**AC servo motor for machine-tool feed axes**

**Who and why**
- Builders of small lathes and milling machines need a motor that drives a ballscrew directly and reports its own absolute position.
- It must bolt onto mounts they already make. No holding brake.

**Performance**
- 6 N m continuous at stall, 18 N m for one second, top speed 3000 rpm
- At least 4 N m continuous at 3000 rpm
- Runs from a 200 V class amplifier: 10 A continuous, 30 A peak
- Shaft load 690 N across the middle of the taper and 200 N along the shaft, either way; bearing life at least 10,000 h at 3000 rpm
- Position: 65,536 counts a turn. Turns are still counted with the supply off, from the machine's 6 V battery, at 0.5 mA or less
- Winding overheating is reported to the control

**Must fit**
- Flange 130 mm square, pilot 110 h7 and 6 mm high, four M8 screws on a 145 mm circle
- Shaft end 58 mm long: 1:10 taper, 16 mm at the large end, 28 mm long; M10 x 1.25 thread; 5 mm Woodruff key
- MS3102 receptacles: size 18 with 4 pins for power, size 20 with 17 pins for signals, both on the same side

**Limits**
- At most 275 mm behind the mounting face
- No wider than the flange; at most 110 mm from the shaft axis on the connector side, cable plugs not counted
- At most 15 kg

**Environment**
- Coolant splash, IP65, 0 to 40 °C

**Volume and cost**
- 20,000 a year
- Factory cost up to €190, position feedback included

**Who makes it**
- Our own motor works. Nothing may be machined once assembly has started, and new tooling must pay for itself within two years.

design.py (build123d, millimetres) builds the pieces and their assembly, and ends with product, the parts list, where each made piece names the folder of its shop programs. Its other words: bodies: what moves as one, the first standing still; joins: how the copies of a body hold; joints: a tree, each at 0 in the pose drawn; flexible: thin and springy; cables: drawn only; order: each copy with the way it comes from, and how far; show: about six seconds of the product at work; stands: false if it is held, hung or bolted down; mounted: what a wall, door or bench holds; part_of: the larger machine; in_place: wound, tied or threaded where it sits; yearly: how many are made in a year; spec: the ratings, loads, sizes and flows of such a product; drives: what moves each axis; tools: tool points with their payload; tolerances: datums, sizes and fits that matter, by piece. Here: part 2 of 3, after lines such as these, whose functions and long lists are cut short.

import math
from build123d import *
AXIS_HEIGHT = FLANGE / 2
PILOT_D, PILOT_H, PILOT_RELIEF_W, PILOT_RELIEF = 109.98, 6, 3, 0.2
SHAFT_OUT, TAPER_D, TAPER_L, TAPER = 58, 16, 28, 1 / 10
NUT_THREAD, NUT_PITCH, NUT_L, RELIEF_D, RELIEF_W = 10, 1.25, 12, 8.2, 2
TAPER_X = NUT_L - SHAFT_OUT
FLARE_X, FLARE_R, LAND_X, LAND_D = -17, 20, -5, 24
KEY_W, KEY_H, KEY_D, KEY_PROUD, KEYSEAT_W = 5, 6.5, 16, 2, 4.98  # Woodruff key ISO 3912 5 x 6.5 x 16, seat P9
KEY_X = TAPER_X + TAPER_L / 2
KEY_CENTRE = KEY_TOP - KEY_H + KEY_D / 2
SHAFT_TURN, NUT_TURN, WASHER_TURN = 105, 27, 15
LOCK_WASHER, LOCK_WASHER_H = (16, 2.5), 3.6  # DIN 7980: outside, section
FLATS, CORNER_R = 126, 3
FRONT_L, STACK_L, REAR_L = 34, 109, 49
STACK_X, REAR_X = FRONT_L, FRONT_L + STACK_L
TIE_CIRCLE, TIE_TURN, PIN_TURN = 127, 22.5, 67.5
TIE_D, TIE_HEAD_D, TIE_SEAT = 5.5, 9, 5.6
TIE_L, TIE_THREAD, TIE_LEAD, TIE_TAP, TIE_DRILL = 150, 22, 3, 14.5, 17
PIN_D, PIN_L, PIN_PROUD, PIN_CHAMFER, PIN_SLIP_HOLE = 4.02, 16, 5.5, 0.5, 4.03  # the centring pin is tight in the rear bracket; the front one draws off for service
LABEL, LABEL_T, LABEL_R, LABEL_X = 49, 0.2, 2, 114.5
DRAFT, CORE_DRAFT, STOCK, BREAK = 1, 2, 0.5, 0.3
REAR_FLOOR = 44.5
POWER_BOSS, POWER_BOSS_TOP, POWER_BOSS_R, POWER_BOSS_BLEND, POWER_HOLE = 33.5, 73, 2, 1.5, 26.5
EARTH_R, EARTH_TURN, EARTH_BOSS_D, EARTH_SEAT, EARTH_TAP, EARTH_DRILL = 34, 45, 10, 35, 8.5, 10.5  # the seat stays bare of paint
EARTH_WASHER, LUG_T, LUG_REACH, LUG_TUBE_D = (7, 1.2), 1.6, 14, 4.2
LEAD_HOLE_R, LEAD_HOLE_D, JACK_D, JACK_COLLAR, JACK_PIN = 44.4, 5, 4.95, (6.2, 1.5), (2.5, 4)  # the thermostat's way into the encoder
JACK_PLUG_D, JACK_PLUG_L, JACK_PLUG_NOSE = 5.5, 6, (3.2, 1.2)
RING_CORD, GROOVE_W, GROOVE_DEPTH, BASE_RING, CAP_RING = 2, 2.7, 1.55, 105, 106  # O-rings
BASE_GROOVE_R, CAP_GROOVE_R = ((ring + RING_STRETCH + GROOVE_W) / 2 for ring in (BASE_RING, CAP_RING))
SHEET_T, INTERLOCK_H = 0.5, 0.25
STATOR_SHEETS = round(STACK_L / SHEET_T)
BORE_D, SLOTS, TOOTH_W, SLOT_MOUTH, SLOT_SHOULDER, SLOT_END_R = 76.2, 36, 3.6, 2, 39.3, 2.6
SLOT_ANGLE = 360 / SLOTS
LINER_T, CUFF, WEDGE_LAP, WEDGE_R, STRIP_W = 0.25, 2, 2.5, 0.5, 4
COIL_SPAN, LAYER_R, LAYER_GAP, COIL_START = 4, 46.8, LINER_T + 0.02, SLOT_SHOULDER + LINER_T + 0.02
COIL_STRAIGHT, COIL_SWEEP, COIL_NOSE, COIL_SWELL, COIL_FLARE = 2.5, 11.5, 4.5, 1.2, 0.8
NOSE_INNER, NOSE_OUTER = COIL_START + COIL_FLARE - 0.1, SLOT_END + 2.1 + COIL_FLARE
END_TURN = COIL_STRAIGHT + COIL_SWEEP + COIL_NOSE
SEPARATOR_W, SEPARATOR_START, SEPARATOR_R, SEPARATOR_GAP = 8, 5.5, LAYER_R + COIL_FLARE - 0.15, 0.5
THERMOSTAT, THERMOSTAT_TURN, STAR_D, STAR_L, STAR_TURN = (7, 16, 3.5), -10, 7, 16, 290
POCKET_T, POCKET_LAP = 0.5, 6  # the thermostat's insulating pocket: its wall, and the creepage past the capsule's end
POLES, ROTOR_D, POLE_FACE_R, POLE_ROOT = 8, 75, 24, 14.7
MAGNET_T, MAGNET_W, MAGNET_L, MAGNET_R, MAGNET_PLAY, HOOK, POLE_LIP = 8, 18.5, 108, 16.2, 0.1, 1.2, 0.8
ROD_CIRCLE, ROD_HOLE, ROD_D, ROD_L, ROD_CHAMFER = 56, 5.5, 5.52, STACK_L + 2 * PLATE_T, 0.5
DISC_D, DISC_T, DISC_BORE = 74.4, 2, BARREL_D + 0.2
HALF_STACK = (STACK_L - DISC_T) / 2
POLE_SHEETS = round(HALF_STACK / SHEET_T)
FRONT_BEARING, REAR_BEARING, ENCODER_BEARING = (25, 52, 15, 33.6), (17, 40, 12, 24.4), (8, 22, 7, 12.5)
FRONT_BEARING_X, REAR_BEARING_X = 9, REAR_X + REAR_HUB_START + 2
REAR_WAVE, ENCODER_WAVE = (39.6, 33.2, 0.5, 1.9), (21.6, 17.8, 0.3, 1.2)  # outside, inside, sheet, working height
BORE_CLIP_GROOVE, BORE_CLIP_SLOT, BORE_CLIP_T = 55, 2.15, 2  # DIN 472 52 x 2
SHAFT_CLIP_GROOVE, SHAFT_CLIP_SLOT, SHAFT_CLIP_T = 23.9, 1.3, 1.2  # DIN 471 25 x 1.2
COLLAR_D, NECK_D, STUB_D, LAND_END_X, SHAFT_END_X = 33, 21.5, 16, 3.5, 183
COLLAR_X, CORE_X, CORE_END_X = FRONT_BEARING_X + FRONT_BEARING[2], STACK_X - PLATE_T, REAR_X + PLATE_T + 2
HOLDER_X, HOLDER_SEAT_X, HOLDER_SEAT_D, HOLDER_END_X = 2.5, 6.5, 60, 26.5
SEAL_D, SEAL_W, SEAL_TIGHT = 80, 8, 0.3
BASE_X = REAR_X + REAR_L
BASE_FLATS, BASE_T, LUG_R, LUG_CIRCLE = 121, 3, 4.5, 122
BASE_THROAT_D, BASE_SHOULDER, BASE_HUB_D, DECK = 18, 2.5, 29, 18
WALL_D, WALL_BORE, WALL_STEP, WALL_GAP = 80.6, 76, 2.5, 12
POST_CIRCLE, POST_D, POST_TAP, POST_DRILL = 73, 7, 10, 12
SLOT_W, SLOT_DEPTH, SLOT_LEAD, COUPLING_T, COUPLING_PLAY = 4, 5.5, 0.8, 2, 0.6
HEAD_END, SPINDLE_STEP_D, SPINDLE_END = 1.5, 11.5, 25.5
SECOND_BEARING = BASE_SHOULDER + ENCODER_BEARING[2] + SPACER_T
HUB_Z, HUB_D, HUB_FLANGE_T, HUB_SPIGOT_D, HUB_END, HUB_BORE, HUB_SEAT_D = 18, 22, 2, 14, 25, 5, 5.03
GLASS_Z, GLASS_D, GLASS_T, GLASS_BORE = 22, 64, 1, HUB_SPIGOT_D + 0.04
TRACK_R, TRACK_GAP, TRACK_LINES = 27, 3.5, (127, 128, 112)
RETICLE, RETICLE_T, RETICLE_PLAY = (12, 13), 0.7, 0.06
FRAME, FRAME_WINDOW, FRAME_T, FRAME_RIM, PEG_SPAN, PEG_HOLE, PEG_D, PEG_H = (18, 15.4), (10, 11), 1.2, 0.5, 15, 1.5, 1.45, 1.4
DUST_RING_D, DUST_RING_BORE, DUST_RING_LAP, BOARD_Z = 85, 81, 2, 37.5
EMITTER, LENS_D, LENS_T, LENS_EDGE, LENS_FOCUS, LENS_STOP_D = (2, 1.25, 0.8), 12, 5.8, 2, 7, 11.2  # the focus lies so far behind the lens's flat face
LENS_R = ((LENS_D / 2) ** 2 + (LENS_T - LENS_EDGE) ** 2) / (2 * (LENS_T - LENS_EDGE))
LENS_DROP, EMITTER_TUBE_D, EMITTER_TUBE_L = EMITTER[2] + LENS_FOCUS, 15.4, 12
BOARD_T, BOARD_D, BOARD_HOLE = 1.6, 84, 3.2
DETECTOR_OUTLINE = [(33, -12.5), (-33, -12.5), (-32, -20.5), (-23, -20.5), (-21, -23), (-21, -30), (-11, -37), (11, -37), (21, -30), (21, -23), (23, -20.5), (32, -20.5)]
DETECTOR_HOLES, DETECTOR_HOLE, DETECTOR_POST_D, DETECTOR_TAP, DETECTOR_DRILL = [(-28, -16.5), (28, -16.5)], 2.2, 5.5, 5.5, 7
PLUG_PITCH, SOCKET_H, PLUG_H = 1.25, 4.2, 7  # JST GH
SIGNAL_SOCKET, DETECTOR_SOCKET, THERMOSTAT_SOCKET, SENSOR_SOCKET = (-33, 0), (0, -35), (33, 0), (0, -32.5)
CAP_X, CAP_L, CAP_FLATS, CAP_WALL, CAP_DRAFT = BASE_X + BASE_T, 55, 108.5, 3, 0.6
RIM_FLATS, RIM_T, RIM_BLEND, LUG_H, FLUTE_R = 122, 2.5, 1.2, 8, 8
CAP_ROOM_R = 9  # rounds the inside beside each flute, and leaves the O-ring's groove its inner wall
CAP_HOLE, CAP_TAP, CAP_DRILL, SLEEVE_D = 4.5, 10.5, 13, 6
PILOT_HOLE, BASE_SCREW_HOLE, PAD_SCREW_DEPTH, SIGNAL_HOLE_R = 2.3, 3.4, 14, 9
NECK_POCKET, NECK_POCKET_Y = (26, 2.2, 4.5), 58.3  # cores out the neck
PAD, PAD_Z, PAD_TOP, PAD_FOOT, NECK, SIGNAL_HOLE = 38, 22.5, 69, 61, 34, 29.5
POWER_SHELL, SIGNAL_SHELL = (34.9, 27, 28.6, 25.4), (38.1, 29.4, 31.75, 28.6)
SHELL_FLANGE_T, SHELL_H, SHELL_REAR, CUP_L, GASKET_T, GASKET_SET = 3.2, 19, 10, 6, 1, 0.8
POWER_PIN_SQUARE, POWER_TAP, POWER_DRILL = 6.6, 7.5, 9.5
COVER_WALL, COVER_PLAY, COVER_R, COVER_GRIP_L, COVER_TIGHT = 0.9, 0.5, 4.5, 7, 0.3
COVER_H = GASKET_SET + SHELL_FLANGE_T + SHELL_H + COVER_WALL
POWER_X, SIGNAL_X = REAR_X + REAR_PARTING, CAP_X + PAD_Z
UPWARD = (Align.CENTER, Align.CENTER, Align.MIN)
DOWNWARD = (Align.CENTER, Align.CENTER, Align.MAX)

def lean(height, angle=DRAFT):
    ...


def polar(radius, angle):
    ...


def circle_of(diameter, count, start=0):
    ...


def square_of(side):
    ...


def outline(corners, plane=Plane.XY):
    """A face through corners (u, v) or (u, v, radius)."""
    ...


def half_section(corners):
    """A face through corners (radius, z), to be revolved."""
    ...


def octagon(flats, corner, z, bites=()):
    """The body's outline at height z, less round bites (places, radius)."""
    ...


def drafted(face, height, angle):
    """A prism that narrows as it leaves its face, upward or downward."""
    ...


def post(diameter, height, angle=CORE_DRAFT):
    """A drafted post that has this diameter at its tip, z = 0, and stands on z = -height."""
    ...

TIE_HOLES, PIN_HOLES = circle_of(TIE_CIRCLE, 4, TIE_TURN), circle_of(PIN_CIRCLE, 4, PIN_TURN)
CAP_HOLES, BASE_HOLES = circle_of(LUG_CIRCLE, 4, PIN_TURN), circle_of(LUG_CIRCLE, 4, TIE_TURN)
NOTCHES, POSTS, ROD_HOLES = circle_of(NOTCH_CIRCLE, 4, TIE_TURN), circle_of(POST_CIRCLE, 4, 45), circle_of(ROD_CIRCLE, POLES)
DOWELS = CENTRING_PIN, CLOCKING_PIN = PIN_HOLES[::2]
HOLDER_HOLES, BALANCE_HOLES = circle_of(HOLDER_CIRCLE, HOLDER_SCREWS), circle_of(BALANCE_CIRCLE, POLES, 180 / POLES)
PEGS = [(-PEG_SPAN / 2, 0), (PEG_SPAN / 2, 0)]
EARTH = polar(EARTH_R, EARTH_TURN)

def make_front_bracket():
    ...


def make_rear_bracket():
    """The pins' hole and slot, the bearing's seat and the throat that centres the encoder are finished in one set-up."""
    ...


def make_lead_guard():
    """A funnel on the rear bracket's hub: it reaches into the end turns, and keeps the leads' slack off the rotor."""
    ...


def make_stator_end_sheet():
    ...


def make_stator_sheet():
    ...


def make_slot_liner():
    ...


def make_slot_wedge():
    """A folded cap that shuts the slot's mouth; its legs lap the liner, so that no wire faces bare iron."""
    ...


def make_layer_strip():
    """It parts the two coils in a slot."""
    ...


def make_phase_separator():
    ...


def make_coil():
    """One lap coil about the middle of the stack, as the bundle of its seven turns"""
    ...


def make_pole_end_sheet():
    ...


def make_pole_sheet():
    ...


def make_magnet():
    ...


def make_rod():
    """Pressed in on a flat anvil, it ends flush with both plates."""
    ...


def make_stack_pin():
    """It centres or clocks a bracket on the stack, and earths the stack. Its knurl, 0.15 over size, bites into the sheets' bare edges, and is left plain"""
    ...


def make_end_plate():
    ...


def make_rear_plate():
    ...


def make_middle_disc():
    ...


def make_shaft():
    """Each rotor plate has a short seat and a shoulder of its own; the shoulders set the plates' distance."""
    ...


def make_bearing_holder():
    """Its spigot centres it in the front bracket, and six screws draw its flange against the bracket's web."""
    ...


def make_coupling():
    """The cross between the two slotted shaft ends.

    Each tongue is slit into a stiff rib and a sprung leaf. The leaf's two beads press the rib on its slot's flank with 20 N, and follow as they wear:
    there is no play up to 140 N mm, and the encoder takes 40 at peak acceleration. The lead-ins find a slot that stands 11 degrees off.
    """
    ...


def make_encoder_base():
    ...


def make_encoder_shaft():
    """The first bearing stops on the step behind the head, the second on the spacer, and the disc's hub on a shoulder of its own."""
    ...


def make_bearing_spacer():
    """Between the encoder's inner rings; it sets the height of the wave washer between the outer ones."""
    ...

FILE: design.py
def make_disc_hub():
    bore, step, spigot = HUB_BORE / 2, SPINDLE_STEP_D / 2, HUB_SPIGOT_D / 2
    with BuildPart() as hub:
        revolve(half_section([(bore + 0.3, HUB_Z), (step, HUB_Z), (step, GLASS_Z - HUB_FLANGE_T), (HUB_D / 2, GLASS_Z - HUB_FLANGE_T), (HUB_D / 2, GLASS_Z), (spigot, GLASS_Z),
                              (spigot, HUB_END - 0.3), (spigot - 0.3, HUB_END), (bore, HUB_END), (bore, HUB_Z + 0.3)]), Axis.Z)
    return hub.part


def make_dust_ring():
    """It hangs from z = 0, the main board's underside; the tube over the tracks holds the lens, with the emitter at its focus."""
    posts, height = BOARD_Z - DECK, BOARD_Z - DECK + DUST_RING_LAP
    stop = LENS_DROP + LENS_T - LENS_R + math.sqrt(LENS_R**2 - (LENS_STOP_D / 2) ** 2)
    outer, inner, slope = DUST_RING_D / 2, DUST_RING_BORE / 2, lean(height, CAP_DRAFT)
    with BuildPart() as ring:
        revolve(half_section([(inner - slope, 0), (outer, 0), (outer - slope, -height), (inner, -height)]), Axis.Z)
        with Locations(*[(x, y, -posts) for x, y in POSTS]):
            add(post(POST_D - 0.4, -posts, CAP_DRAFT))
        with BuildSketch(mode=Mode.PRIVATE) as web:
            with Locations((inner - 0.5, 0)):
                Rectangle(3, 2)
        with PolarLocations(0, 4, 45):
            add(drafted(web.sketch, -posts, CAP_DRAFT))
        with Locations((0, -TRACK_R, -EMITTER_TUBE_L)):
            add(post(EMITTER_TUBE_D, -EMITTER_TUBE_L, CAP_DRAFT))
        for side in (-1, 1):  # two cheeks carry the tube, and their feet clock the ring in the gap of the base's wall
            near, far = side * (WALL_GAP / 2 - 1.9), side * (WALL_GAP / 2 - 0.1)
            add(drafted(outline([(near, -TRACK_R - 1), (far, -TRACK_R - 1), (far, -inner - 0.5), (near, -inner - 0.5)]), -EMITTER_TUBE_L + 1, CAP_DRAFT))
            add(drafted(outline([(near, 2 - inner), (far, 2 - inner), (far, -inner - 0.8), (near, -inner - 0.8)]), -height, CAP_DRAFT))
        add(drafted(outline([(-4, -TRACK_R), (4, -TRACK_R), (4, -inner - 0.5), (-4, -inner - 0.5)]), -2, CAP_DRAFT))
        with Locations((0, -TRACK_R, -stop)):
            add(post(LENS_D + 0.05, -stop, 0.5), mode=Mode.SUBTRACT)
            Cylinder(LENS_STOP_D / 2, EMITTER_TUBE_L - stop, align=DOWNWARD, mode=Mode.SUBTRACT)
        with Locations(*[(x, y, -posts) for x, y in POSTS]):
            add(post(BOARD_HOLE, -posts, 0.5), mode=Mode.SUBTRACT)
    return ring.part


def make_main_board():
    with BuildPart() as board:
        Cylinder(BOARD_D / 2, BOARD_T, align=UPWARD)
        with Locations(*POSTS):
            Hole(BOARD_HOLE / 2)
    return board.part


def make_detector_board():
    with BuildPart() as board:
        extrude(outline(DETECTOR_OUTLINE), BOARD_T)
        with Locations(*DETECTOR_HOLES):
            Hole(DETECTOR_HOLE / 2)
        with Locations(*[(x, y - TRACK_R) for x, y in PEGS]):
            Hole(PEG_HOLE / 2)
    return board.part


def make_reticle_frame():
    """Two pegs locate it on the detector board; half a millimetre under the disc."""
    with BuildPart() as frame:
        with BuildSketch():
            RectangleRounded(*FRAME, 1)
            RectangleRounded(*FRAME_WINDOW, 0.5, mode=Mode.SUBTRACT)
        extrude(amount=FRAME_T + FRAME_RIM)
        with Locations((0, 0, FRAME_T)):
            Box(RETICLE[0] + RETICLE_PLAY, RETICLE[1] + RETICLE_PLAY, FRAME_RIM, align=UPWARD, mode=Mode.SUBTRACT)
        with Locations(*PEGS):
            Cylinder(PEG_D / 2, PEG_H, align=DOWNWARD)
        chamfer(frame.edges().group_by(Axis.Z)[0], BREAK)
    return frame.part


def cap_section(z, wall=0):
    """The cap's fluted outline at z: outside, or inside a wall."""
    slope = lean(CAP_L - z, CAP_DRAFT)
    return octagon(CAP_FLATS + 2 * (slope - wall), CAP_ROOM_R if wall else 1.5, z, [(CAP_HOLES + BASE_HOLES, FLUTE_R + wall - lean(CAP_L / 2 - z, CAP_DRAFT))])


def cap_room():
    with BuildPart() as room:
        add(drafted(cap_section(-1, CAP_WALL), CAP_L - CAP_WALL + 1, CAP_DRAFT))
        fillet(room.edges().group_by(Axis.Z)[-1], 0.8)
    return room.part


def signal_hole():
    """The cored way from the signal receptacle down into the cap."""
    with BuildSketch(Plane((0, PAD_TOP + 1, PAD_Z), (1, 0, 0), (0, -1, 0))) as mouth:
        RectangleRounded(SIGNAL_HOLE, SIGNAL_HOLE + 1, SIGNAL_HOLE_R)
    return drafted(mouth.sketch, 23, CAP_DRAFT)


def make_cap():
    groove = CAP_GROOVE_R
    pad = Plane((0, PAD_FOOT, PAD_Z), (1, 0, 0), (0, 1, 0))
    with BuildPart() as cap:
        add(drafted(cap_section(0), CAP_L, CAP_DRAFT))
        chamfer(cap.edges().group_by(Axis.Z)[-1], 0.4)
        add(drafted(octagon(RIM_FLATS, LUG_R, 0), RIM_T, 2))
        fillet(cap.faces().filter_by(Axis.Z).sort_by(Axis.Z)[1].inner_wires()[0].edges(), RIM_BLEND)
        with BuildSketch(mode=Mode.PRIVATE) as lug:
            with Locations((LUG_CIRCLE / 2 - 2.5, 0)):
                SlotCenterToCenter(5, 2 * LUG_R)
        with PolarLocations(0, 8, TIE_TURN):
            add(drafted(lug.sketch, LUG_H, 1))
        necks = [outline([(half, 49), (half, PAD_FOOT - 3), (half + (PAD - NECK) / 2, PAD_FOOT - 1), (half + (PAD - NECK) / 2, PAD_FOOT), (-half - (PAD - NECK) / 2, PAD_FOOT),
                          (-half - (PAD - NECK) / 2, PAD_FOOT - 1), (-half, PAD_FOOT - 3), (-half, 49)], Plane.XY.offset(z))
                 for z, half in ((0, NECK / 2 + lean(PAD_Z + PAD / 2, CAP_DRAFT)), (PAD_Z + PAD / 2, NECK / 2))]
        loft(necks, ruled=True)
        with BuildSketch(pad):
            RectangleRounded(PAD, PAD, 1.5)
        extrude(amount=PAD_TOP - PAD_FOOT, taper=1)
        add(cap_room(), mode=Mode.SUBTRACT)
        add(signal_hole(), mode=Mode.SUBTRACT)
        revolve(half_section([(groove - GROOVE_W / 2, 0), (groove + GROOVE_W / 2, 0), (groove + GROOVE_W / 2 - 0.1, GROOVE_DEPTH), (groove - GROOVE_W / 2 + 0.1, GROOVE_DEPTH)]), Axis.Z, mode=Mode.SUBTRACT)
        with BuildSketch(mode=Mode.PRIVATE) as pocket:
            with Locations((0, NECK_POCKET_Y)):
                SlotOverall(*NECK_POCKET[:2])
        add(drafted(pocket.sketch, NECK_POCKET[2], DRAFT), mode=Mode.SUBTRACT)
        with Locations(*[(x, y, LUG_H) for x, y in CAP_HOLES]):
            Cylinder(SLEEVE_D / 2, LUG_H, align=DOWNWARD, mode=Mode.SUBTRACT)
        with Locations(*[(x, y, LUG_H) for x, y in BASE_HOLES]):
            add(post(PILOT_HOLE, LUG_H, 0.5), mode=Mode.SUBTRACT)
        with Locations(pad.offset(PAD_TOP - PAD_FOOT - PAD_SCREW_DEPTH)):
            with Locations(*square_of(SIGNAL_SHELL[1])):
                add(post(PILOT_HOLE, -PAD_SCREW_DEPTH, 0.5), mode=Mode.SUBTRACT)
    return cap.part


def shipping_cover(shell):
    """A square hood over a receptacle; the short tube inside grips the thread."""
    flange, _, thread, _ = shell
    inside, roof = flange + COVER_PLAY, COVER_H - COVER_WALL
    bore = (thread - COVER_TIGHT) / 2
    with BuildPart() as cover:
        with BuildSketch():
            RectangleRounded(inside + 2 * COVER_WALL, inside + 2 * COVER_WALL, COVER_R)
        extrude(amount=COVER_H, taper=CAP_DRAFT)
        fillet(cover.edges().group_by(Axis.Z)[-1], 1.2)
        with BuildSketch():
            RectangleRounded(inside, inside, COVER_R - COVER_WALL)
        extrude(amount=roof, taper=CAP_DRAFT, mode=Mode.SUBTRACT)
        mouth = roof - COVER_GRIP_L - 2
        revolve(half_section([(bore, roof), (bore + lean(COVER_GRIP_L, CAP_DRAFT), roof - COVER_GRIP_L), (bore + 0.4, mouth), (bore + 1.05, mouth), (bore + 1.2, roof)]), Axis.Z)
    return cover.part


def make_power_cover():
    return shipping_cover(POWER_SHELL)


def make_signal_cover():
    return shipping_cover(SIGNAL_SHELL)


def make_label():
    with BuildPart() as label:
        with BuildSketch():
            RectangleRounded(LABEL, LABEL, LABEL_R)
        extrude(amount=LABEL_T)
    return label.part


# Bought parts

def make_shaft_seal():
    """Rubber-covered, with its sprung lip toward the coolant outside; the face lies on z = 0."""
    rim, land = (SEAL_D + SEAL_TIGHT) / 2, LAND_D / 2
    with BuildPart() as seal:
        revolve(half_section([(rim - 0.5, 0), (rim, 0.5), (rim, SEAL_W - 0.8), (rim - 0.4, SEAL_W), (37, SEAL_W), (37, 3), (21.5, 3), (21.5, SEAL_W - 0.5), (land + 1.5, SEAL_W - 0.5),
                              (land, 3), (land, 2.2), (land + 0.7, 1), (land + 1.5, 1), (land + 1.7, 1.8), (land + 3, 1.8, 0.8), (land + 3.3, 5), (18.3, 5), (18.3, 0, 0.5),
                              (22.8, 0), (23, 0.3), (23.2, 0), (25.5, 0, 1), (27.5, 1.3, 2), (30, 1.3, 3), (32.5, 0, 3), (35, 0), (35.2, 0.3), (35.4, 0)]), Axis.Z)
        for radius, count, start in ((35.5, 8, 12), (23.3, 6, 0)):  # marks of the pins that hold the iron carrier in the mould
            for twin in (-1, 1):
                with PolarLocations(radius, count, start + twin * math.degrees(1.1 / radius)):
                    Box(2, 0.9, 1.6, mode=Mode.SUBTRACT)
    return seal.part


def receptacle(shell, pins, pin_d, cup_d):
    """The flange's underside lies on z = 0; pins point up, solder cups down."""
    flange, square, thread, rear = shell
    top = SHELL_FLANGE_T + SHELL_H
    with BuildPart() as part:
        with BuildSketch():
            RectangleRounded(flange, flange, 4)
            with Locations(*square_of(square)):
                Circle(1.6, mode=Mode.SUBTRACT)
        extrude(amount=SHELL_FLANGE_T)
        revolve(half_section([(0, -SHELL_REAR), (rear / 2, -SHELL_REAR), (rear / 2, 1), (thread / 2, 1), (thread / 2, top - 0.6), (thread / 2 - 0.6, top),
                              (thread / 2 - 1.8, top), (thread / 2 - 2.2, top - 0.6), (thread / 2 - 2.2, top - 14), (0, top - 14)]), Axis.Z)
        with Locations((0, thread / 2 - 2.4, top - 14)):  # the key
            Box(2.2, 2, 13, align=UPWARD)
        with Locations(*pins):
            Cylinder(pin_d / 2, top - 4, align=UPWARD)
            Cylinder(cup_d / 2, SHELL_REAR + CUP_L, align=DOWNWARD)
    return part.part


SIGNAL_PINS = circle_of(19, 11, 90) + circle_of(9.5, 5, 90) + [(0, 0)]


def make_power_receptacle():
    return receptacle(POWER_SHELL, square_of(POWER_PIN_SQUARE), 2.4, 3.6)


def make_signal_receptacle():
    return receptacle(SIGNAL_SHELL, SIGNAL_PINS, 1.6, 2.4)


def gasket(shell):
    flange, square, _, rear = shell
    with BuildPart() as part:
        with BuildSketch():
            RectangleRounded(flange, flange, 4)
            Circle(rear / 2 + 0.5, mode=Mode.SUBTRACT)
            with Locations(*square_of(square)):
                Circle(1.6, mode=Mode.SUBTRACT)
        extrude(amount=GASKET_T)
    return part.part


def make_power_gasket():
    return gasket(POWER_SHELL)


def make_signal_gasket():
    return gasket(SIGNAL_SHELL)


def ball_row(bearing):
    """The radius of a bearing's row of balls, and of one ball."""
    bore, outside, _, _ = bearing
    return (bore + outside) / 4, 0.145 * (outside - bore)


def inner_ring(bearing):
    bore, _, width, shoulder = bearing
    row, ball = ball_row(bearing)
    with BuildPart() as ring:
        Cylinder(shoulder / 2, width, align=UPWARD)
        Hole(bore / 2)
        chamfer(ring.edges().filter_by(GeomType.CIRCLE).group_by(SortBy.RADIUS)[0], 0.5 if bore > 10 else 0.3)
        with Locations((0, 0, width / 2)):
            Torus(row, ball + 0.02, mode=Mode.SUBTRACT)
    return ring.part


def outer_ring(bearing):
    """The outer ring with its shields and its row of balls, as one ring"""
    _, outside, width, shoulder = bearing
    with BuildPart() as ring:
        Cylinder(outside / 2, width, align=UPWARD)
        chamfer(ring.edges().filter_by(GeomType.CIRCLE), BREAK)
        Hole(shoulder / 2 + 0.25)
        with Locations((0, 0, width / 2)):
            Torus(*ball_row(bearing))
    return ring.part


def wave_washer(outside, inside, sheet, height):
    wave = (height - sheet) / 2
    rims = [Edge.make_spline([(*polar(d / 2, turn), wave + wave * math.cos(math.radians(3 * turn))) for turn in range(0, 360, 10)], periodic=True) for d in (inside, outside)]
    with BuildPart() as washer:
        extrude(Face.make_surface_from_curves(*rims), amount=sheet, dir=(0, 0, 1))
    return washer.part


def make_bore_circlip():
    outer, lug, back, hole, gap = BORE_CLIP_GROOVE / 2, 6.7, 4.7, 2.5, 7.6
    reach, across = outer - lug + hole, gap / 2 + hole
    turn = math.asin(across / reach)
    with BuildPart() as ring:
        with BuildSketch() as flat:
            Circle(outer + back)
            with Locations((0, -0.2 * back)):
                Circle(outer - 0.8 * back, mode=Mode.SUBTRACT)
            with Locations(Location((0, 0, 0), (0, 0, math.degrees(turn)))):
                with Locations((-gap / 4, -outer)):
                    Rectangle(2 * hole + gap / 2, 2 * lug)
            mirror(about=Plane.YZ)
            Circle(outer, mode=Mode.INTERSECT)
            Rectangle(gap, 2 * outer, align=(Align.CENTER, Align.MAX), mode=Mode.SUBTRACT)
            fillet(flat.vertices(), 0.2 * back)
            with Locations(*[(side * across, -reach * math.cos(turn)) for side in (-1, 1)]):
                Circle(hole / 2, mode=Mode.SUBTRACT)
        extrude(amount=BORE_CLIP_T)
    return ring.part


def make_shaft_circlip():
    inner, lug, back, hole, wide, gap = SHAFT_CLIP_GROOVE / 2, 4.4, 3, 2, 4, 4.2
    across = gap / 2 + wide / 2
    with BuildPart() as ring:
        with BuildSketch() as flat:
            with Locations((0, 0.2 * back)):
                Circle(inner + 0.8 * back)
            with Locations((-across, -0.6 * inner), (across, -0.6 * inner)):
                Rectangle(wide, inner + lug, align=(Align.CENTER, Align.MAX))
            Circle(inner + lug, mode=Mode.INTERSECT)
            Circle(inner, mode=Mode.SUBTRACT)
            Rectangle(gap, inner + 2 * lug, align=(Align.CENTER, Align.MAX), mode=Mode.SUBTRACT)
            fillet(flat.vertices(), 0.15 * back)
            down = math.sqrt((inner + lug - hole) ** 2 - across**2)
            with Locations((-across, -down), (across, -down)):
                Circle(hole / 2, mode=Mode.SUBTRACT)
        extrude(amount=SHAFT_CLIP_T)
    return ring.part


def make_earth_washer():
    outside, section = EARTH_WASHER
    with BuildPart() as washer:
        Cylinder(outside / 2, section, align=UPWARD)
        Hole(outside / 2 - section - 0.1)
        with Locations(Location((outside / 2, 0, section / 2), (30, 0, 0))):
            Box(outside / 2, 0.12 * section + 0.1, 4 * section, mode=Mode.SUBTRACT)
    return washer.part


def make_lock_washer():
    """One turn of square wire, half closed by the nut; its split lies toward +x."""
    outside, section = LOCK_WASHER
    inner, rise, turns = NUT_THREAD / 2 + 0.1, LOCK_WASHER_H - section, 0.98
    with BuildPart() as washer:
        sweep(half_section([(inner, 0), (outside / 2, 0), (outside / 2, section), (inner, section)]), Edge.make_helix(rise / turns, rise, inner, lefthand=True), is_frenet=True)
    return washer.part


def make_nut():
    flats, height = 16, 8.4
    with BuildPart() as nut:
        with BuildSketch():
            RegularPolygon(flats / 2, 6, major_radius=False)
        extrude(amount=height)
        revolve(half_section([(NUT_THREAD / 2, 0), (flats / 2 - 0.3, 0), (flats / 2 + 1.5, 1), (flats / 2 + 1.5, height - 1), (flats / 2 - 0.3, height), (NUT_THREAD / 2, height)]), Axis.Z, mode=Mode.INTERSECT)
    return nut.part


def make_key():
    with BuildPart() as key:
        with BuildSketch(Plane.XZ):
            Circle(KEY_D / 2)
            with Locations((KEY_H - KEY_D / 2, 0)):
                Rectangle(KEY_D, KEY_D, align=(Align.MIN, Align.CENTER), mode=Mode.SUBTRACT)
        extrude(amount=KEY_W / 2, both=True)
    return key.part


def cap_screw(size, length, head, key):
    with BuildPart() as screw:
        tip = 0.12 * size
        revolve(half_section([(0, -length), (size / 2 - tip, -length), (size / 2, tip - length), (size / 2, 0), (head / 2, 0), (head / 2, 0.9 * size), (0.45 * head, size), (0, size)]), Axis.Z)
        with BuildSketch(Plane.XY.offset(size)):
            RegularPolygon(key / 2, 6, major_radius=False)
        extrude(amount=-0.55 * size, mode=Mode.SUBTRACT)
    return screw.part


def pan_screw(size, length, head, height, point=False):
    with BuildPart() as screw:
        tip = [(0.3, -length), (size / 2, 0.8 * size - length)] if point else [(0.38 * size, -length), (size / 2, 0.12 * size - length)]
        revolve(half_section([(0, -length), *tip, (size / 2, 0), (head / 2, 0), (head / 2, height, 0.55 * height), (0, height)]), Axis.Z)
        with Locations((0, 0, height)):
            for turn in (0, 90):
                Box(0.5 * head, 0.12 * head, 0.6 * height, rotation=(0, 0, turn), align=DOWNWARD, mode=Mode.SUBTRACT)
    return screw.part


def o_ring(bore):
    with BuildPart() as ring:
        Torus((bore + RING_CORD) / 2, RING_CORD / 2)
    return ring.part


def make_earth_lug():
    palm, barrel = 8, 7
    with BuildPart() as lug:
        with BuildSketch():
            Circle(palm / 2)
            with Locations((palm / 4, 0)):
                Rectangle(palm / 2 + 0.2, palm)
            Circle(2.15, mode=Mode.SUBTRACT)
        extrude(amount=LUG_T)
        with BuildSketch(Plane.YZ.offset(palm / 2)):
            with Locations((0, LUG_T / 2)):
                RectangleRounded(palm, LUG_T, 0.2 * LUG_T)
        with BuildSketch(Plane.YZ.offset(LUG_REACH - barrel)):
            with Locations((0, LUG_TUBE_D / 2)):
                RectangleRounded(LUG_TUBE_D, LUG_TUBE_D, LUG_TUBE_D / 2 - 0.02)
        loft()
        with BuildSketch(Plane.YZ.offset(LUG_REACH - barrel)):
            with Locations((0, LUG_TUBE_D / 2)):
                Circle(LUG_TUBE_D / 2)
        extrude(amount=barrel)
    return lug.part


def jack_half(wall, pin):
    """A half of the connector that mates as the encoder goes on: the collar lies under z = 0, and the body fills the wall."""
    (collar_d, collar_h), (pin_d, pin_l) = JACK_COLLAR, JACK_PIN
    with BuildPart() as half:
        Cylinder(collar_d / 2, collar_h, align=DOWNWARD)
        Cylinder(JACK_D / 2, wall, align=UPWARD)
        with Locations((0, 0, wall)):
            if pin:
                Cylinder(pin_d / 2, pin_l, align=UPWARD)
            else:
                Cylinder(pin_d / 2, pin_l + 0.5, align=DOWNWARD, mode=Mode.SUBTRACT)
        chamfer(half.edges().group_by(Axis.Z)[-1], 0.4)
        if not pin:
            with Locations((0, 0, -collar_h)):
                add(plug_nose(), mode=Mode.SUBTRACT)
    return half.part


def plug_nose():
    """Round, with a flat that keys it."""
    diameter, length = JACK_PLUG_NOSE
    with BuildPart() as nose:
        Cylinder(diameter / 2, length, align=UPWARD)
        split(bisect_by=Plane.YZ.offset(diameter / 2 - 0.4), keep=Keep.BOTTOM)
    return nose.part


def make_outlet_plug():
    with BuildPart() as part:
        Cylinder(JACK_PLUG_D / 2, JACK_PLUG_L, align=DOWNWARD)
        add(plug_nose())
    return part.part


def make_sleeve():
    """It takes the screw's force off the plastic lug; its knurl, 0.3 over size, is left plain"""
    with BuildPart() as sleeve:
        Cylinder(SLEEVE_D / 2, LUG_H, align=UPWARD)
        chamfer(sleeve.edges().group_by(Axis.Z)[0], 0.2)
        Hole(CAP_HOLE / 2)
    return sleeve.part


def make_thermostat():
    with BuildPart() as capsule:
        Box(*THERMOSTAT, align=UPWARD)
        fillet(capsule.edges().filter_by(Axis.Y), 1)
    return capsule.part


def make_thermostat_pocket():
    """Reinforced insulation between the winding and the encoder's 5 V circuit; it is open toward -y, where the lead leaves."""
    width, length, height = THERMOSTAT
    with BuildPart() as pocket:
        with BuildSketch(Plane.XZ.offset(-length / 2 - POCKET_T)):
            RectangleRounded(width + 2 * POCKET_T, height + 2 * POCKET_T, 1 + POCKET_T, align=(Align.CENTER, Align.MIN))
        extrude(amount=POCKET_T + length + POCKET_LAP)
        with BuildSketch(Plane.XZ.offset(-length / 2)):
            with Locations((0, POCKET_T + height / 2)):
                RectangleRounded(width + 0.04, height + 0.04, 1)
        extrude(amount=length + POCKET_LAP, mode=Mode.SUBTRACT)
    return pocket.part


def make_star_point():
    with BuildPart() as crimp:
        Box(STAR_D, STAR_L, STAR_D, align=UPWARD)
        fillet(crimp.edges().filter_by(Axis.Y), 2.5)
    return crimp.part


def make_code_disc():
    with BuildPart() as disc:
        Cylinder(GLASS_D / 2, GLASS_T, align=UPWARD)
        Hole(GLASS_BORE / 2)
    return disc.part


def make_reticle():
    with BuildPart() as glass:
        Box(*RETICLE, RETICLE_T, align=UPWARD)
    return glass.part


def make_emitter():
    with BuildPart() as lamp:
        Box(*EMITTER, align=UPWARD)
    return lamp.part


def make_lens():
    """Its flat face lies on z = 0; the aspheric face is drawn as a sphere"""
    with BuildPart() as lens:
        with BuildSketch(Plane.XZ):
            with BuildLine():
                Polyline((0, LENS_T), (0, 0), (LENS_D / 2, 0), (LENS_D / 2, LENS_EDGE))
                RadiusArc((0, LENS_T), (LENS_D / 2, LENS_EDGE), LENS_R)
            make_face()
        revolve(axis=Axis.Z)
    return lens.part


def socket(ways):
    with BuildPart() as part:
        Box(PLUG_PITCH * ways + 3.25, 4.25, SOCKET_H, align=UPWARD)
        with Locations((0, 0, 1)):
            Box(PLUG_PITCH * ways + 1.25, 2.8, SOCKET_H, align=UPWARD, mode=Mode.SUBTRACT)
            with Locations((0, 1.5)):  # the keyway
                Box(1.5, 0.7, SOCKET_H, align=UPWARD, mode=Mode.SUBTRACT)
    return part.part


def plug(ways):
    with BuildPart() as part:
        with Locations((0, 0, 1)):
            Box(PLUG_PITCH * ways + 1.25, 2.8, PLUG_H - 1, align=UPWARD)
            with Locations((0, 1.5)):
                Box(1.4, 0.6, PLUG_H - 1, align=UPWARD)
    return part.part


# Places

def on_axis(x, turn=0):
    """A piece's z along the shaft at x from the flange face, turned about it."""
    return Location(Plane((x, 0, AXIS_HEIGHT), (0, 1, 0), (1, 0, 0))) * Rot(0, 0, turn)


def on_top(x, height):
    """A piece's z upward, at a height above the axis."""
    return Location((x, 0, AXIS_HEIGHT + height))


FORWARD = Rot(0, 180, 0)
NOSE_X, NOSE_R = REAR_X + END_TURN, LAYER_R + 0.2
BOARD_X = BASE_X + BOARD_Z
SOCKET_X = BOARD_X + BOARD_T
PLUG_X = SOCKET_X + PLUG_H

POWER_SEAT, SIGNAL_SEAT = POWER_BOSS_TOP + GASKET_SET, PAD_TOP + GASKET_SET
PACK_PLACES = [(STACK_X + half * (HALF_STACK + DISC_T), SHAFT_TURN + 360 * k / POLES) for half in (0, 1) for k in range(POLES)]
OUTLET_X = REAR_X + REAR_FLOOR - JACK_COLLAR[1]
KEY_TILT = math.degrees(math.atan(TAPER / 2))

if __name__ == "__main__":
    stator_sheet, pole_sheet, liner, wedge, coil = make_stator_sheet(), make_pole_sheet(), make_slot_liner(), make_slot_wedge(), make_coil()
    strip, separator, pin, rod, magnet, pole_end, sleeve = make_layer_strip(), make_phase_separator(), make_stack_pin(), make_rod(), make_magnet(), make_pole_end_sheet(), make_sleeve()
    small_inner, small_outer, socket_9, plug_9 = inner_ring(ENCODER_BEARING), outer_ring(ENCODER_BEARING), socket(9), plug(9)
    tie_bolt, encoder_screw, power_screw = cap_screw(5, TIE_L, 8.5, 4), cap_screw(4, 20, 7, 3), cap_screw(3, 10, 5.5, 2.5)
    holder_screw, board_screw, detector_screw = cap_screw(4, 10, 7, 3), pan_screw(3, 30, 5.6, 2.4), pan_screw(2, 6, 4, 1.6)
    base_screw, signal_screw = pan_screw(2.9, 9.5, 5.5, 2.4, point=True), pan_screw(2.9, 13, 5.5, 2.4, point=True)
    earth = on_axis(REAR_X + EARTH_SEAT, EARTH_TURN) * Pos(EARTH_R, 0) * Rot(0, 0, 90) * FORWARD
    sensor = on_axis(BASE_X + DECK) * Pos(*SENSOR_SOCKET) * FORWARD
    assembly = Compound(children=[
        on_axis(0) * make_front_bracket(),  # Front bracket-1
        on_axis(REAR_X) * make_rear_bracket(),  # Rear bracket-1
        *[on_axis(STACK_X + SHEET_T * k) * stator_sheet for k in range(STATOR_SHEETS - 1)],  # Stator sheet
        on_axis(REAR_X - SHEET_T) * make_stator_end_sheet(),  # Stator end sheet-1
        *[on_axis(x) * Pos(*hole) * way * pin for x, way in ((STACK_X - PIN_PROUD, Location()), (REAR_X + PIN_PROUD, FORWARD)) for hole in DOWELS],  # Stack pin
        *[on_axis(TIE_SEAT) * Pos(*hole) * FORWARD * tie_bolt for hole in TIE_HOLES],  # Tie bolt
        *[on_axis(STACK_X - CUFF, SLOT_ANGLE * k) * liner for k in range(SLOTS)],  # Slot liner
        *[on_axis(STACK_X - CUFF, SLOT_ANGLE * k) * wedge for k in range(SLOTS)],  # Slot wedge
        *[on_axis(STACK_X + STACK_L / 2, SLOT_ANGLE * k) * Pos(LAYER_R - LINER_T / 2, 0) * Rot(0, 90, 0) * strip for k in range(SLOTS)],  # Layer strip
        *[on_axis(STACK_X + STACK_L / 2, SLOT_ANGLE * (k + COIL_SPAN / 2)) * coil for k in range(SLOTS)],  # Coil
        on_axis(STACK_X - SEPARATOR_START - SEPARATOR_W) * separator,  # Phase separator-1
        on_axis(REAR_X + SEPARATOR_START) * separator,  # Phase separator-2
        on_axis(NOSE_X, THERMOSTAT_TURN) * Pos(NOSE_R, 0) * make_thermostat_pocket(),  # Thermostat pocket-1
        on_axis(NOSE_X + POCKET_T, THERMOSTAT_TURN) * Pos(NOSE_R, 0) * make_thermostat(),  # Thermostat-1
        on_axis(NOSE_X, STAR_TURN) * Pos(NOSE_R, 0) * make_star_point(),  # Star point-1
        earth * make_earth_lug(),  # Earth lug-1
        earth * Pos(0, 0, LUG_T) * make_earth_washer(),  # Earth washer-1
        earth * Pos(0, 0, LUG_T + EARTH_WASHER[1]) * pan_screw(4, 10, 8, 3.1),  # Earth screw-1
        on_axis(REAR_X + REAR_FLOOR) * Pos(LEAD_HOLE_R, 0) * jack_half(REAR_L - REAR_FLOOR, pin=False),  # Thermostat outlet-1
        on_axis(OUTLET_X) * Pos(LEAD_HOLE_R, 0) * make_outlet_plug(),  # Outlet plug-1
        on_axis(REAR_X) * make_lead_guard(),  # Lead guard-1
        on_axis(0, SHAFT_TURN) * make_shaft(),  # Shaft-1
        on_axis(CORE_X, SHAFT_TURN) * make_end_plate(),  # End plate-1
        on_axis(REAR_X, SHAFT_TURN) * make_rear_plate(),  # Rear plate-1
        on_axis(STACK_X + HALF_STACK, SHAFT_TURN) * make_middle_disc(),  # Middle disc-1
        *[on_axis(CORE_X, SHAFT_TURN) * Pos(*hole) * rod for hole in ROD_HOLES],  # Rotor rod
        *[on_axis(x + SHEET_T * k, turn) * pole_sheet for x, turn in PACK_PLACES for k in range(POLE_SHEETS - 1)],  # Pole sheet
        *[on_axis(x + HALF_STACK - SHEET_T, turn) * pole_end for x, turn in PACK_PLACES],  # Pole end sheet
        *[on_axis(STACK_X + (STACK_L - MAGNET_L) / 2, SHAFT_TURN + 360 * (k + 0.5) / POLES) * Pos(MAGNET_R, 0) * magnet for k in range(POLES)],  # Magnet
        on_axis(0) * make_bearing_holder(),  # Bearing holder-1
        *[on_axis(HOLDER_SEAT_X) * Pos(*hole) * FORWARD * holder_screw for hole in HOLDER_HOLES],  # Holder screw
        on_axis(FRONT_BEARING_X) * inner_ring(FRONT_BEARING),  # Front bearing inner-1
        on_axis(FRONT_BEARING_X) * outer_ring(FRONT_BEARING),  # Front bearing outer-1
        on_axis(FRONT_BEARING_X - BORE_CLIP_T) * make_bore_circlip(),  # Bore circlip-1
        on_axis(FRONT_BEARING_X - SHAFT_CLIP_T) * make_shaft_circlip(),  # Shaft circlip-1
        on_axis(REAR_BEARING_X) * inner_ring(REAR_BEARING),  # Rear bearing inner-1
        on_axis(REAR_BEARING_X) * outer_ring(REAR_BEARING),  # Rear bearing outer-1
        on_axis(REAR_BEARING_X + REAR_BEARING[2]) * wave_washer(*REAR_WAVE),  # Wave washer-1
        on_axis(-PILOT_H) * make_shaft_seal(),  # Shaft seal-1
        on_axis(KEY_X, SHAFT_TURN) * Pos(KEY_CENTRE, 0) * Rot(0, KEY_TILT, 0) * make_key(),  # Key-1
        on_axis(TAPER_X, WASHER_TURN) * FORWARD * make_lock_washer(),  # Lock washer-1
        on_axis(TAPER_X - LOCK_WASHER_H, NUT_TURN) * FORWARD * make_nut(),  # Nut-1
        on_axis(SHAFT_END_X + COUPLING_PLAY, SHAFT_TURN) * make_coupling(),  # Coupling-1
        on_axis(BASE_X - GROOVE_DEPTH / 2) * o_ring(BASE_RING),  # Base O-ring-1
        on_axis(BASE_X) * make_encoder_base(),  # Encoder base-1
        on_axis(CAP_X) * Pos(LEAD_HOLE_R, 0) * FORWARD * jack_half(BASE_T, pin=True),  # Thermostat inlet-1
        on_axis(BASE_X, SHAFT_TURN) * make_encoder_shaft(),  # Encoder shaft-1
        *[on_axis(BASE_X + z) * small_inner for z in (BASE_SHOULDER, SECOND_BEARING)],  # Encoder bearing inner
        *[on_axis(BASE_X + z) * small_outer for z in (BASE_SHOULDER, SECOND_BEARING)],  # Encoder bearing outer
        on_axis(BASE_X + BASE_SHOULDER + ENCODER_BEARING[2]) * wave_washer(*ENCODER_WAVE),  # Encoder wave washer-1
        on_axis(BASE_X + BASE_SHOULDER + ENCODER_BEARING[2]) * make_bearing_spacer(),  # Bearing spacer-1
        on_axis(BASE_X) * make_disc_hub(),  # Disc hub-1
        on_axis(BASE_X + GLASS_Z) * make_code_disc(),  # Code disc-1
        on_axis(BASE_X + DECK) * make_detector_board(),  # Detector board-1
        *[on_axis(BASE_X + DECK + BOARD_T) * Pos(*hole) * detector_screw for hole in DETECTOR_HOLES],  # Detector screw
        on_axis(BASE_X + DECK + BOARD_T) * Pos(0, -TRACK_R) * make_reticle_frame(),  # Reticle frame-1
        on_axis(BASE_X + DECK + BOARD_T + FRAME_T) * Pos(0, -TRACK_R) * make_reticle(),  # Reticle-1
        on_axis(BOARD_X) * make_dust_ring(),  # Dust ring-1
        on_axis(BOARD_X - LENS_DROP) * Pos(0, -TRACK_R) * FORWARD * make_lens(),  # Lens-1
        on_axis(BOARD_X) * Pos(0, -TRACK_R) * FORWARD * make_emitter(),  # Emitter-1
        on_axis(BOARD_X) * make_main_board(),  # Main board-1
        *[on_axis(SOCKET_X) * Pos(*hole) * board_screw for hole in POSTS],  # Board screw
        on_axis(SOCKET_X) * Pos(*SIGNAL_SOCKET) * Rot(0, 0, 90) * socket(8),  # Signal socket-1
        on_axis(SOCKET_X) * Pos(*SIGNAL_SOCKET) * Rot(0, 0, 90) * plug(8),  # Signal plug-1
        sensor * socket_9,  # Detector socket-1
        sensor * plug_9,  # Detector plug-1
        on_axis(SOCKET_X) * Pos(*DETECTOR_SOCKET) * socket_9,  # Detector socket-2
        on_axis(SOCKET_X) * Pos(*DETECTOR_SOCKET) * plug_9,  # Detector plug-2
        on_axis(SOCKET_X) * Pos(*THERMOSTAT_SOCKET) * Rot(0, 0, 90) * socket(2),  # Thermostat socket-1
        on_axis(SOCKET_X) * Pos(*THERMOSTAT_SOCKET) * Rot(0, 0, 90) * plug(2),  # Thermostat plug-1
        on_axis(CAP_X + GROOVE_DEPTH / 2) * o_ring(CAP_RING),  # Cap O-ring-1
        on_axis(CAP_X) * make_cap(),  # Cap-1
        *[on_axis(CAP_X) * Pos(*hole) * sleeve for hole in CAP_HOLES],  # Lug sleeve
        *[on_axis(BASE_X) * Pos(*hole) * FORWARD * base_screw for hole in BASE_HOLES],  # Base screw
        *[on_axis(CAP_X + LUG_H) * Pos(*hole) * encoder_screw for hole in CAP_HOLES],  # Encoder screw
        on_top(POWER_X, POWER_BOSS_TOP) * make_power_gasket(),  # Power gasket-1
        on_top(POWER_X, POWER_SEAT) * make_power_receptacle(),  # Power receptacle-1
        *[on_top(POWER_X, POWER_SEAT + SHELL_FLANGE_T) * Pos(*hole) * power_screw for hole in square_of(POWER_SHELL[1])],  # Power screw
        on_top(POWER_X, POWER_BOSS_TOP) * make_power_cover(),  # Power cover-1
        on_top(SIGNAL_X, PAD_TOP) * make_signal_gasket(),  # Signal gasket-1
        on_top(SIGNAL_X, SIGNAL_SEAT) * make_signal_receptacle(),  # Signal receptacle-1
        *[on_top(SIGNAL_X, SIGNAL_SEAT + SHELL_FLANGE_T) * Pos(*hole) * signal_screw for hole in square_of(SIGNAL_SHELL[1])],  # Signal screw
        on_top(SIGNAL_X, PAD_TOP) * make_signal_cover(),  # Signal cover-1
        on_top(LABEL_X, FLATS / 2) * make_label(),  # Label-1
    ])


def copies(name, count):
    return [f"{name}-{k}" for k in range(1, count + 1)]


def lead(d, colour, *stations):
    """A fixed lead through stations (across, up, x), each with its heading in the same order."""
    return {"d": d, "finish": f"{colour} plastic", "through": [["frame", [x, across, AXIS_HEIGHT + up], [way[2], way[0], way[1]]] for (across, up, x), way in stations]}


def around(turn, sense=1):
    return (*polar(sense, turn + 90), 0)


def phase_way(start, far, x, pin):
    """A phase lead's way from the end turns to its solder cup: round the hub, through a U-turn at far, and back."""
    sense = 1 if far > start else -1
    apex = [a + b for a, b in zip(polar(LOOP_R + BEND_R, far), polar(BEND_R, far + sense * 90))]
    return [((*polar(LEAD_R, start), NOSE_X), (*polar(1, start + sense * 130), 1)), ((*polar(LOOP_R, far), x), around(far, sense)), ((*apex, x), (*polar(1, far), 0)),
            *[((*polar(LOOP_R + 2 * BEND_R, turn), x), around(turn, -sense)) for turn in range(far, 90 + sense * 40, -sense * 30)],
            ((pin - sense * BEND_R, CUP_TIP - BEND_R, x), (sense, 0, 0)), ((pin, CUP_TIP, x), UP)]


AFT, FORE, UP, DOWN = (0, 0, 1), (0, 0, -1), (0, 1, 0), (0, -1, 0)
CUP, CUP_TIP = POWER_PIN_SQUARE / 2, POWER_SEAT - SHELL_REAR - CUP_L
SIGNAL_TIP, LOOP_X, OUTSIDE_RING = SIGNAL_SEAT - SHELL_REAR - CUP_L, PLUG_X + 0.5, DUST_RING_D / 2 + 3
LEAD_R, LOOP_R, BEND_R, PHASE_STARTS = 42.5, 31, 9.5, (60, 120, 180)
LUG_TIP, LUG_X = [a + b for a, b in zip(EARTH, polar(LUG_REACH, EARTH_TURN - 90))], REAR_X + EARTH_SEAT - LUG_TUBE_D / 2
SENSOR_PLUG_X, CAP_ROOF_X = BASE_X + DECK - PLUG_H, CAP_X + CAP_L - CAP_WALL - 1.2

# Rails and leads. The amplifier, its fuses and its stop circuit are in the machine's cabinet; a stop opens its contactor and shorts the phases.
#   U, V, W: amplifier, 200 V class, 10 A at stall and 30 A for a second at peak; power pins A, B, C -> 2.5 mm2 leads -> three phases of 12 coils -> star point
#   Earth: power pin D -> 2.5 mm2 lead -> lug screwed to the rear bracket -> its pressed pin, knurled into 20 sheets -> eight interlocks from sheet to sheet;
#     the four tie bolts, on bare seats, take it on to the front bracket
#   5 V, 0.3 A from the control: signal pins J, N -> first pair -> main board, which makes 3.3 V, and from that a switched rail for emitter (20 mA, regulated) and detector board
#   6 V battery, 0.5 mA, keeps the turn count: signal pins R, S -> second pair -> main board. The switched rail is then on for 80 us, 125 times a second:
#     26 mA x 1 %, 0.08 mA to charge its capacitors and 0.08 mA asleep make 0.42 mA
#   Request and data, RS-422: signal pins F, G and A, D -> third and fourth pair -> the main board's transceiver
#   Detector board: switched 3.3 V, 2 mA, six track signals and their mid level -> three pairs and a triple -> main board
#   Thermostat: 5 V, 0.5 mA -> one double-insulated pair in a glass-silicone sleeve -> plug -> outlet in the rear bracket -> inlet in the encoder base -> one pair -> main board
# Each twisted pair or triple is drawn as one lead, and the lacing that holds the leads to the end turns is left out
# The loops let the power receptacle lift out of its boss for soldering, and go back behind the lead guard
phase_leads = [
    lead(2.8, "white", *phase_way(PHASE_STARTS[0], 15, POWER_X - CUP, CUP)),
    lead(2.8, "red", *phase_way(PHASE_STARTS[1], 165, POWER_X - CUP, -CUP)),
    lead(2.8, "black", *phase_way(PHASE_STARTS[2], 235, POWER_X + CUP, -CUP)),
    lead(2.8, "green", ((*LUG_TIP, LUG_X), around(EARTH_TURN, -1)), ((47, 14, LUG_X), (1, 1, 0)), ((47, 27, LUG_X), (-1, 1, 0)),
         ((CUP + BEND_R, CUP_TIP - BEND_R, POWER_X + CUP), (-1, 0, 0)), ((CUP, CUP_TIP, POWER_X + CUP), UP)),
]
# Each phase runs from its lead through twelve coils, in groups of two and one, and ends at the star point; the wire is sleeved between them
PHASE_COILS = [SLOT_ANGLE * (9 * pair + k) for pair in range(POLES // 2) for k in (0, 1, 5)]
LINK_X, SLEEVED_D = NOSE_X - COIL_NOSE + 0.3, 2.2
coil_links = [
    lead(SLEEVED_D, "yellow", ((*polar(NOSE_OUTER + 0.9, start - a), LINK_X), around(start - a, -1)),
         *[((*polar(NOSE_OUTER + 3.2, start - (a + b) / 2), LINK_X + shift), around(start - (a + b) / 2, -1))] * (b - a > SLOT_ANGLE),
         ((*polar(NOSE_OUTER + 0.9, start - b), LINK_X), around(start - b, -1)))
    for start, shift in zip(PHASE_STARTS, (-SLEEVED_D, 0, SLEEVED_D)) for a, b in zip(PHASE_COILS, PHASE_COILS[1:])
]
star_leads = [
    lead(SLEEVED_D, "yellow", ((*polar(NOSE_R + shift, end), NOSE_X), (*around(end)[:2], 0.8)), *[((*polar(NOSE_R + shift, turn), NOSE_X + 3.5), around(turn)) for turn in range(end + 12, STAR_TURN - 30, 30)],
         ((*polar(NOSE_R + shift, STAR_TURN - 9), NOSE_X + 3.5), around(STAR_TURN - 9)))
    for end, shift in zip((round(start - PHASE_COILS[-1]) % 360 for start in PHASE_STARTS), (SLEEVED_D, 0, -SLEEVED_D))
]
# The harness runs across the cap's roof and turns aside to its plug, so that the cap comes off 100 mm
HARNESS_BEND, HARNESS_TURN = 6, 10
signal_leads = [
    lead(1.8, colour, (pin, DOWN), ((across, OUTSIDE_RING, pin[2] + 9), AFT), ((across, OUTSIDE_RING, CAP_ROOF_X - HARNESS_BEND), AFT), ((across, OUTSIDE_RING - HARNESS_BEND, CAP_ROOF_X), DOWN),
         ((across, HARNESS_TURN, CAP_ROOF_X), DOWN), ((-HARNESS_TURN, -across, CAP_ROOF_X), (-1, 0, 0)),
         ((SIGNAL_SOCKET[0] + CAP_ROOF_X - PLUG_X, -across, CAP_ROOF_X), (-1, 0, 0)), ((SIGNAL_SOCKET[0], -across, PLUG_X), FORE))
    for colour, across, pin in (("red", -3.75, (-9.4, SIGNAL_TIP, SIGNAL_X + 1.4)), ("orange", -1.25, (-2.8, SIGNAL_TIP, SIGNAL_X + 3.8)),
                                ("blue", 1.25, (2.8, SIGNAL_TIP, SIGNAL_X + 3.8)), ("grey", 3.75, (9.4, SIGNAL_TIP, SIGNAL_X + 1.4)))
]
# The detector's harness joins way 1 to way 1. Its sockets face opposite ways, so it makes half a twist beside the dust ring
TWIST_START, TWIST_STEP = SENSOR_PLUG_X + 1, 1.5
detector_leads = [
    lead(1.4, "grey", ((across, SENSOR_SOCKET[1], SENSOR_PLUG_X), FORE), ((across, (SENSOR_SOCKET[1] - OUTSIDE_RING) / 2, SENSOR_PLUG_X - 5.5), DOWN), ((across, -OUTSIDE_RING, TWIST_START), AFT),
         ((0, -OUTSIDE_RING - layer * TWIST_STEP, (TWIST_START + LOOP_X) / 2), (-3 * across / (LOOP_X - TWIST_START), 0, 1)),
         ((-across, -OUTSIDE_RING, LOOP_X), AFT), ((-across, (DETECTOR_SOCKET[1] - OUTSIDE_RING) / 2, LOOP_X + 5.2), UP), ((-across, DETECTOR_SOCKET[1], PLUG_X), FORE))
    for layer, across in enumerate((-3.75, -1.25, 1.25, 3.75), -1)
]
# The thermostat's pair is 155 long and lies in a loop, so that it is plugged in with the rear bracket held 120 mm off the stack
PAIR_R, PAIR_BEND, PAIR_FAR = 43, 8, -90
PAIR_END_X = OUTLET_X - JACK_PLUG_L
PAIR_X = PAIR_END_X - PAIR_BEND
thermostat_leads = [
    lead(2.4, "white", *[((*[a + b for a, b in zip(polar(NOSE_R, THERMOSTAT_TURN), polar(out, THERMOSTAT_TURN - 90))], NOSE_X + POCKET_T + THERMOSTAT[2] / 2), around(THERMOSTAT_TURN, -1))
                         for out in (THERMOSTAT[1] / 2, THERMOSTAT[1] / 2 + POCKET_LAP)],
         *[((*polar(PAIR_R + PAIR_BEND, turn), PAIR_X + 3), around(turn, -1)) for turn in (PAIR_FAR + 35, PAIR_FAR)],
         ((*[a + b for a, b in zip(polar(PAIR_R, PAIR_FAR), polar(PAIR_BEND, PAIR_FAR - 90))], PAIR_X + 3), (*polar(-1, PAIR_FAR), 0)),
         *[((*polar(PAIR_R - PAIR_BEND, turn), PAIR_X + rise), around(turn)) for turn, rise in ((PAIR_FAR, 3), (PAIR_FAR + 45, 0))],
         ((LEAD_HOLE_R - PAIR_BEND / 2, -PAIR_BEND * math.sin(math.radians(60)), PAIR_X), (*polar(1, 60), 0)), ((LEAD_HOLE_R, 0, PAIR_END_X), AFT)),
    lead(1.8, "white", ((LEAD_HOLE_R, 0, CAP_X + JACK_COLLAR[1]), AFT), ((LEAD_HOLE_R, 0, PLUG_X), AFT),
         (((LEAD_HOLE_R + THERMOSTAT_SOCKET[0]) / 2, 0, PLUG_X + 5.7), (-1, 0, 0)), ((*THERMOSTAT_SOCKET, PLUG_X), FORE)),
]

stator_sheets = [*copies("Stator sheet", STATOR_SHEETS - 1), "Stator end sheet-1"]
pole_sheets = copies("Pole sheet", len(PACK_PLACES) * (POLE_SHEETS - 1))
packs = [[*pole_sheets[k * (POLE_SHEETS - 1):(k + 1) * (POLE_SHEETS - 1)], end] for k, end in enumerate(copies("Pole end sheet", len(PACK_PLACES)))]
liners, wedges, strips, coils = (copies(name, SLOTS) for name in ("Slot liner", "Slot wedge", "Layer strip", "Coil"))
rods, magnets, pins = copies("Rotor rod", POLES), copies("Magnet", POLES), copies("Stack pin", 4)
REAR, FRONT, ABOVE = [1, 0, 0], [-1, 0, 0], [0, 0, 1]
KEY_WAY = [0, *polar(1, SHAFT_TURN)]


def put(names, way=None, travel=0):
    return {"put": names if isinstance(names, list) else [names], **({"from": way, "travel": travel} if way else {})}


def stacked(sheets):
    """What the die does below its last station."""
    return [put(sheets[0]), *[put(name, REAR, 1) for name in sheets[1:]]]


def packs_on_rods(first):
    return [step for k in range(first, first + POLES) for step in ({"group": f"pack {k + 1}", "steps": stacked(packs[k])}, put(f"@pack {k + 1}", REAR, ROD_L))]


def bought(name, finish, material=None, grams=None, **more):
    return {"bought": name, "finish": finish, **({"material": material} if material else {}), **({"grams": grams} if grams else {}), **more}


product = {
    "name": "AC servo motor",
    "yearly": 20000,
    "pieces": {
        "Front bracket": {"folder": "front_bracket", "material": "aluminium A380", "finish": "aluminium", "inside": "black paint"},
        "Rear bracket": {"folder": "rear_bracket", "material": "aluminium A380", "finish": "black paint"},
        "Stator sheet": {"folder": "stator_sheet", "material": "electrical steel M400-50A", "finish": "black paint"},  # only the finished stack's outside is painted
        "Stator end sheet": {"folder": "stator_end_sheet", "material": "electrical steel M400-50A", "finish": "black paint"},
        "Stack pin": {"folder": "stack_pin", "material": "bolt steel 23MnB4", "finish": "steel"},
        "Lead guard": {"folder": "lead_guard", "material": "PBT-GF30 V0", "finish": "black plastic"},
        # The four films are class F laminates, polyester faced with fleece
        "Slot liner": {"folder": "slot_liner", "material": "PET", "finish": "white plastic"},
        "Slot wedge": {"folder": "slot_wedge", "material": "PET", "finish": "white plastic"},
        "Layer strip": {"folder": "layer_strip", "material": "PET", "finish": "white plastic"},
        "Phase separator": {"folder": "phase_separator", "material": "PET", "finish": "white plastic"},
        "Shaft": {"folder": "shaft", "material": "steel C45", "finish": "steel",
                  "threads": [{"male": True, "d": NUT_THREAD, "pitch": NUT_PITCH, "from": [0, 0, -SHAFT_OUT], "to": [0, 0, TAPER_X - RELIEF_W]}]},
        "End plate": {"folder": "end_plate", "material": "stainless steel 304", "finish": "stainless steel"},
        "Rear plate": {"folder": "rear_plate", "material": "stainless steel 304", "finish": "stainless steel"},
        "Middle disc": {"folder": "middle_disc", "material": "stainless steel 304", "finish": "stainless steel"},
        "Rotor rod": {"folder": "rod", "material": "steel C45", "finish": "steel"},
        "Pole sheet": {"folder": "pole_sheet", "material": "electrical steel M400-50A", "finish": "steel"},
        "Pole end sheet": {"folder": "pole_end_sheet", "material": "electrical steel M400-50A", "finish": "steel"},
        "Bearing holder": {"folder": "bearing_holder", "material": "steel C45", "finish": "blackened steel"},
        "Coupling": {"folder": "coupling", "material": "PPSU", "finish": "black plastic", "flexible": True},
        "Encoder base": {"folder": "encoder_base", "material": "aluminium A380", "finish": "black paint"},
        "Encoder shaft": {"folder": "encoder_shaft", "material": "stainless steel 303", "finish": "stainless steel"},
        "Bearing spacer": {"folder": "bearing_spacer", "material": "stainless steel 304", "finish": "stainless steel"},
        "Disc hub": {"folder": "disc_hub", "material": "stainless steel 303", "finish": "stainless steel"},
        "Dust ring": {"folder": "dust_ring", "material": "PBT-GF30", "finish": "black plastic"},
        "Reticle frame": {"folder": "reticle_frame", "material": "PC", "finish": "black plastic"},
        "Detector board": {"folder": "detector_board", "material": "FR4", "finish": "green"},
        "Main board": {"folder": "main_board", "material": "FR4", "finish": "green"},
        "Cap": {"folder": "cap", "material": "PBT-GF30", "finish": "#ee2a40 plastic"},
        "Power cover": {"folder": "power_cover", "material": "LDPE", "finish": "#dfe0d2 plastic", "flexible": True},
        "Signal cover": {"folder": "signal_cover", "material": "LDPE", "finish": "#dfe0d2 plastic", "flexible": True},
        "Label": {"folder": "label", "material": "PET", "finish": "#fbe21e plastic"},
        "Coil": bought("enamelled copper winding wire, class F, 3 x 0.85 mm in hand, 7 turns", "copper", "copper", 39.5),  # the wire is bought, and wound here
        "Magnet": bought(f"ferrite magnet plate {MAGNET_L} x {MAGNET_W} x {MAGNET_T}, Br 0.44 T, HcJ 360 kA/m, oriented through its thickness", "dark grey", "ferrite", 79),
        "Thermostat": bought("winding thermostat, bimetal, opens at 140 C, gold contacts, 250 V 2.5 A", "white plastic", "PBT", 2),
        "Thermostat pocket": bought("insulating end sleeve for a winding thermostat, three plies of polyester and aramid, 0.5 wall, class F, tested to 4 kV", "white plastic", "PET", 0.4),
        "Star point": bought("closed-end crimp, 6 mm2, insulated by an end sleeve of polyester and aramid, class F, 155 C", "white plastic", "PET", 2),
        "Thermostat outlet": bought("concentric blind-mate jack, 2 poles, floating contacts, keyed socket behind, for a 5 mm hole, 1 A, 155 C", "black plastic", "PPS", 0.4),
        "Outlet plug": bought("keyed crimp plug for the blind-mate jack, 2 poles, shrouded, 1 A, 155 C", "black plastic", "PPS", 0.3),
        "Thermostat inlet": bought("concentric blind-mate pin 2.5, 2 poles, for a 5 mm hole, 1 A, 155 C", "black plastic", "PPS", 0.4),
        "Earth lug": bought("bare ring terminal 2.5 mm2, M4", "tin", "copper, tinned", 1.2),
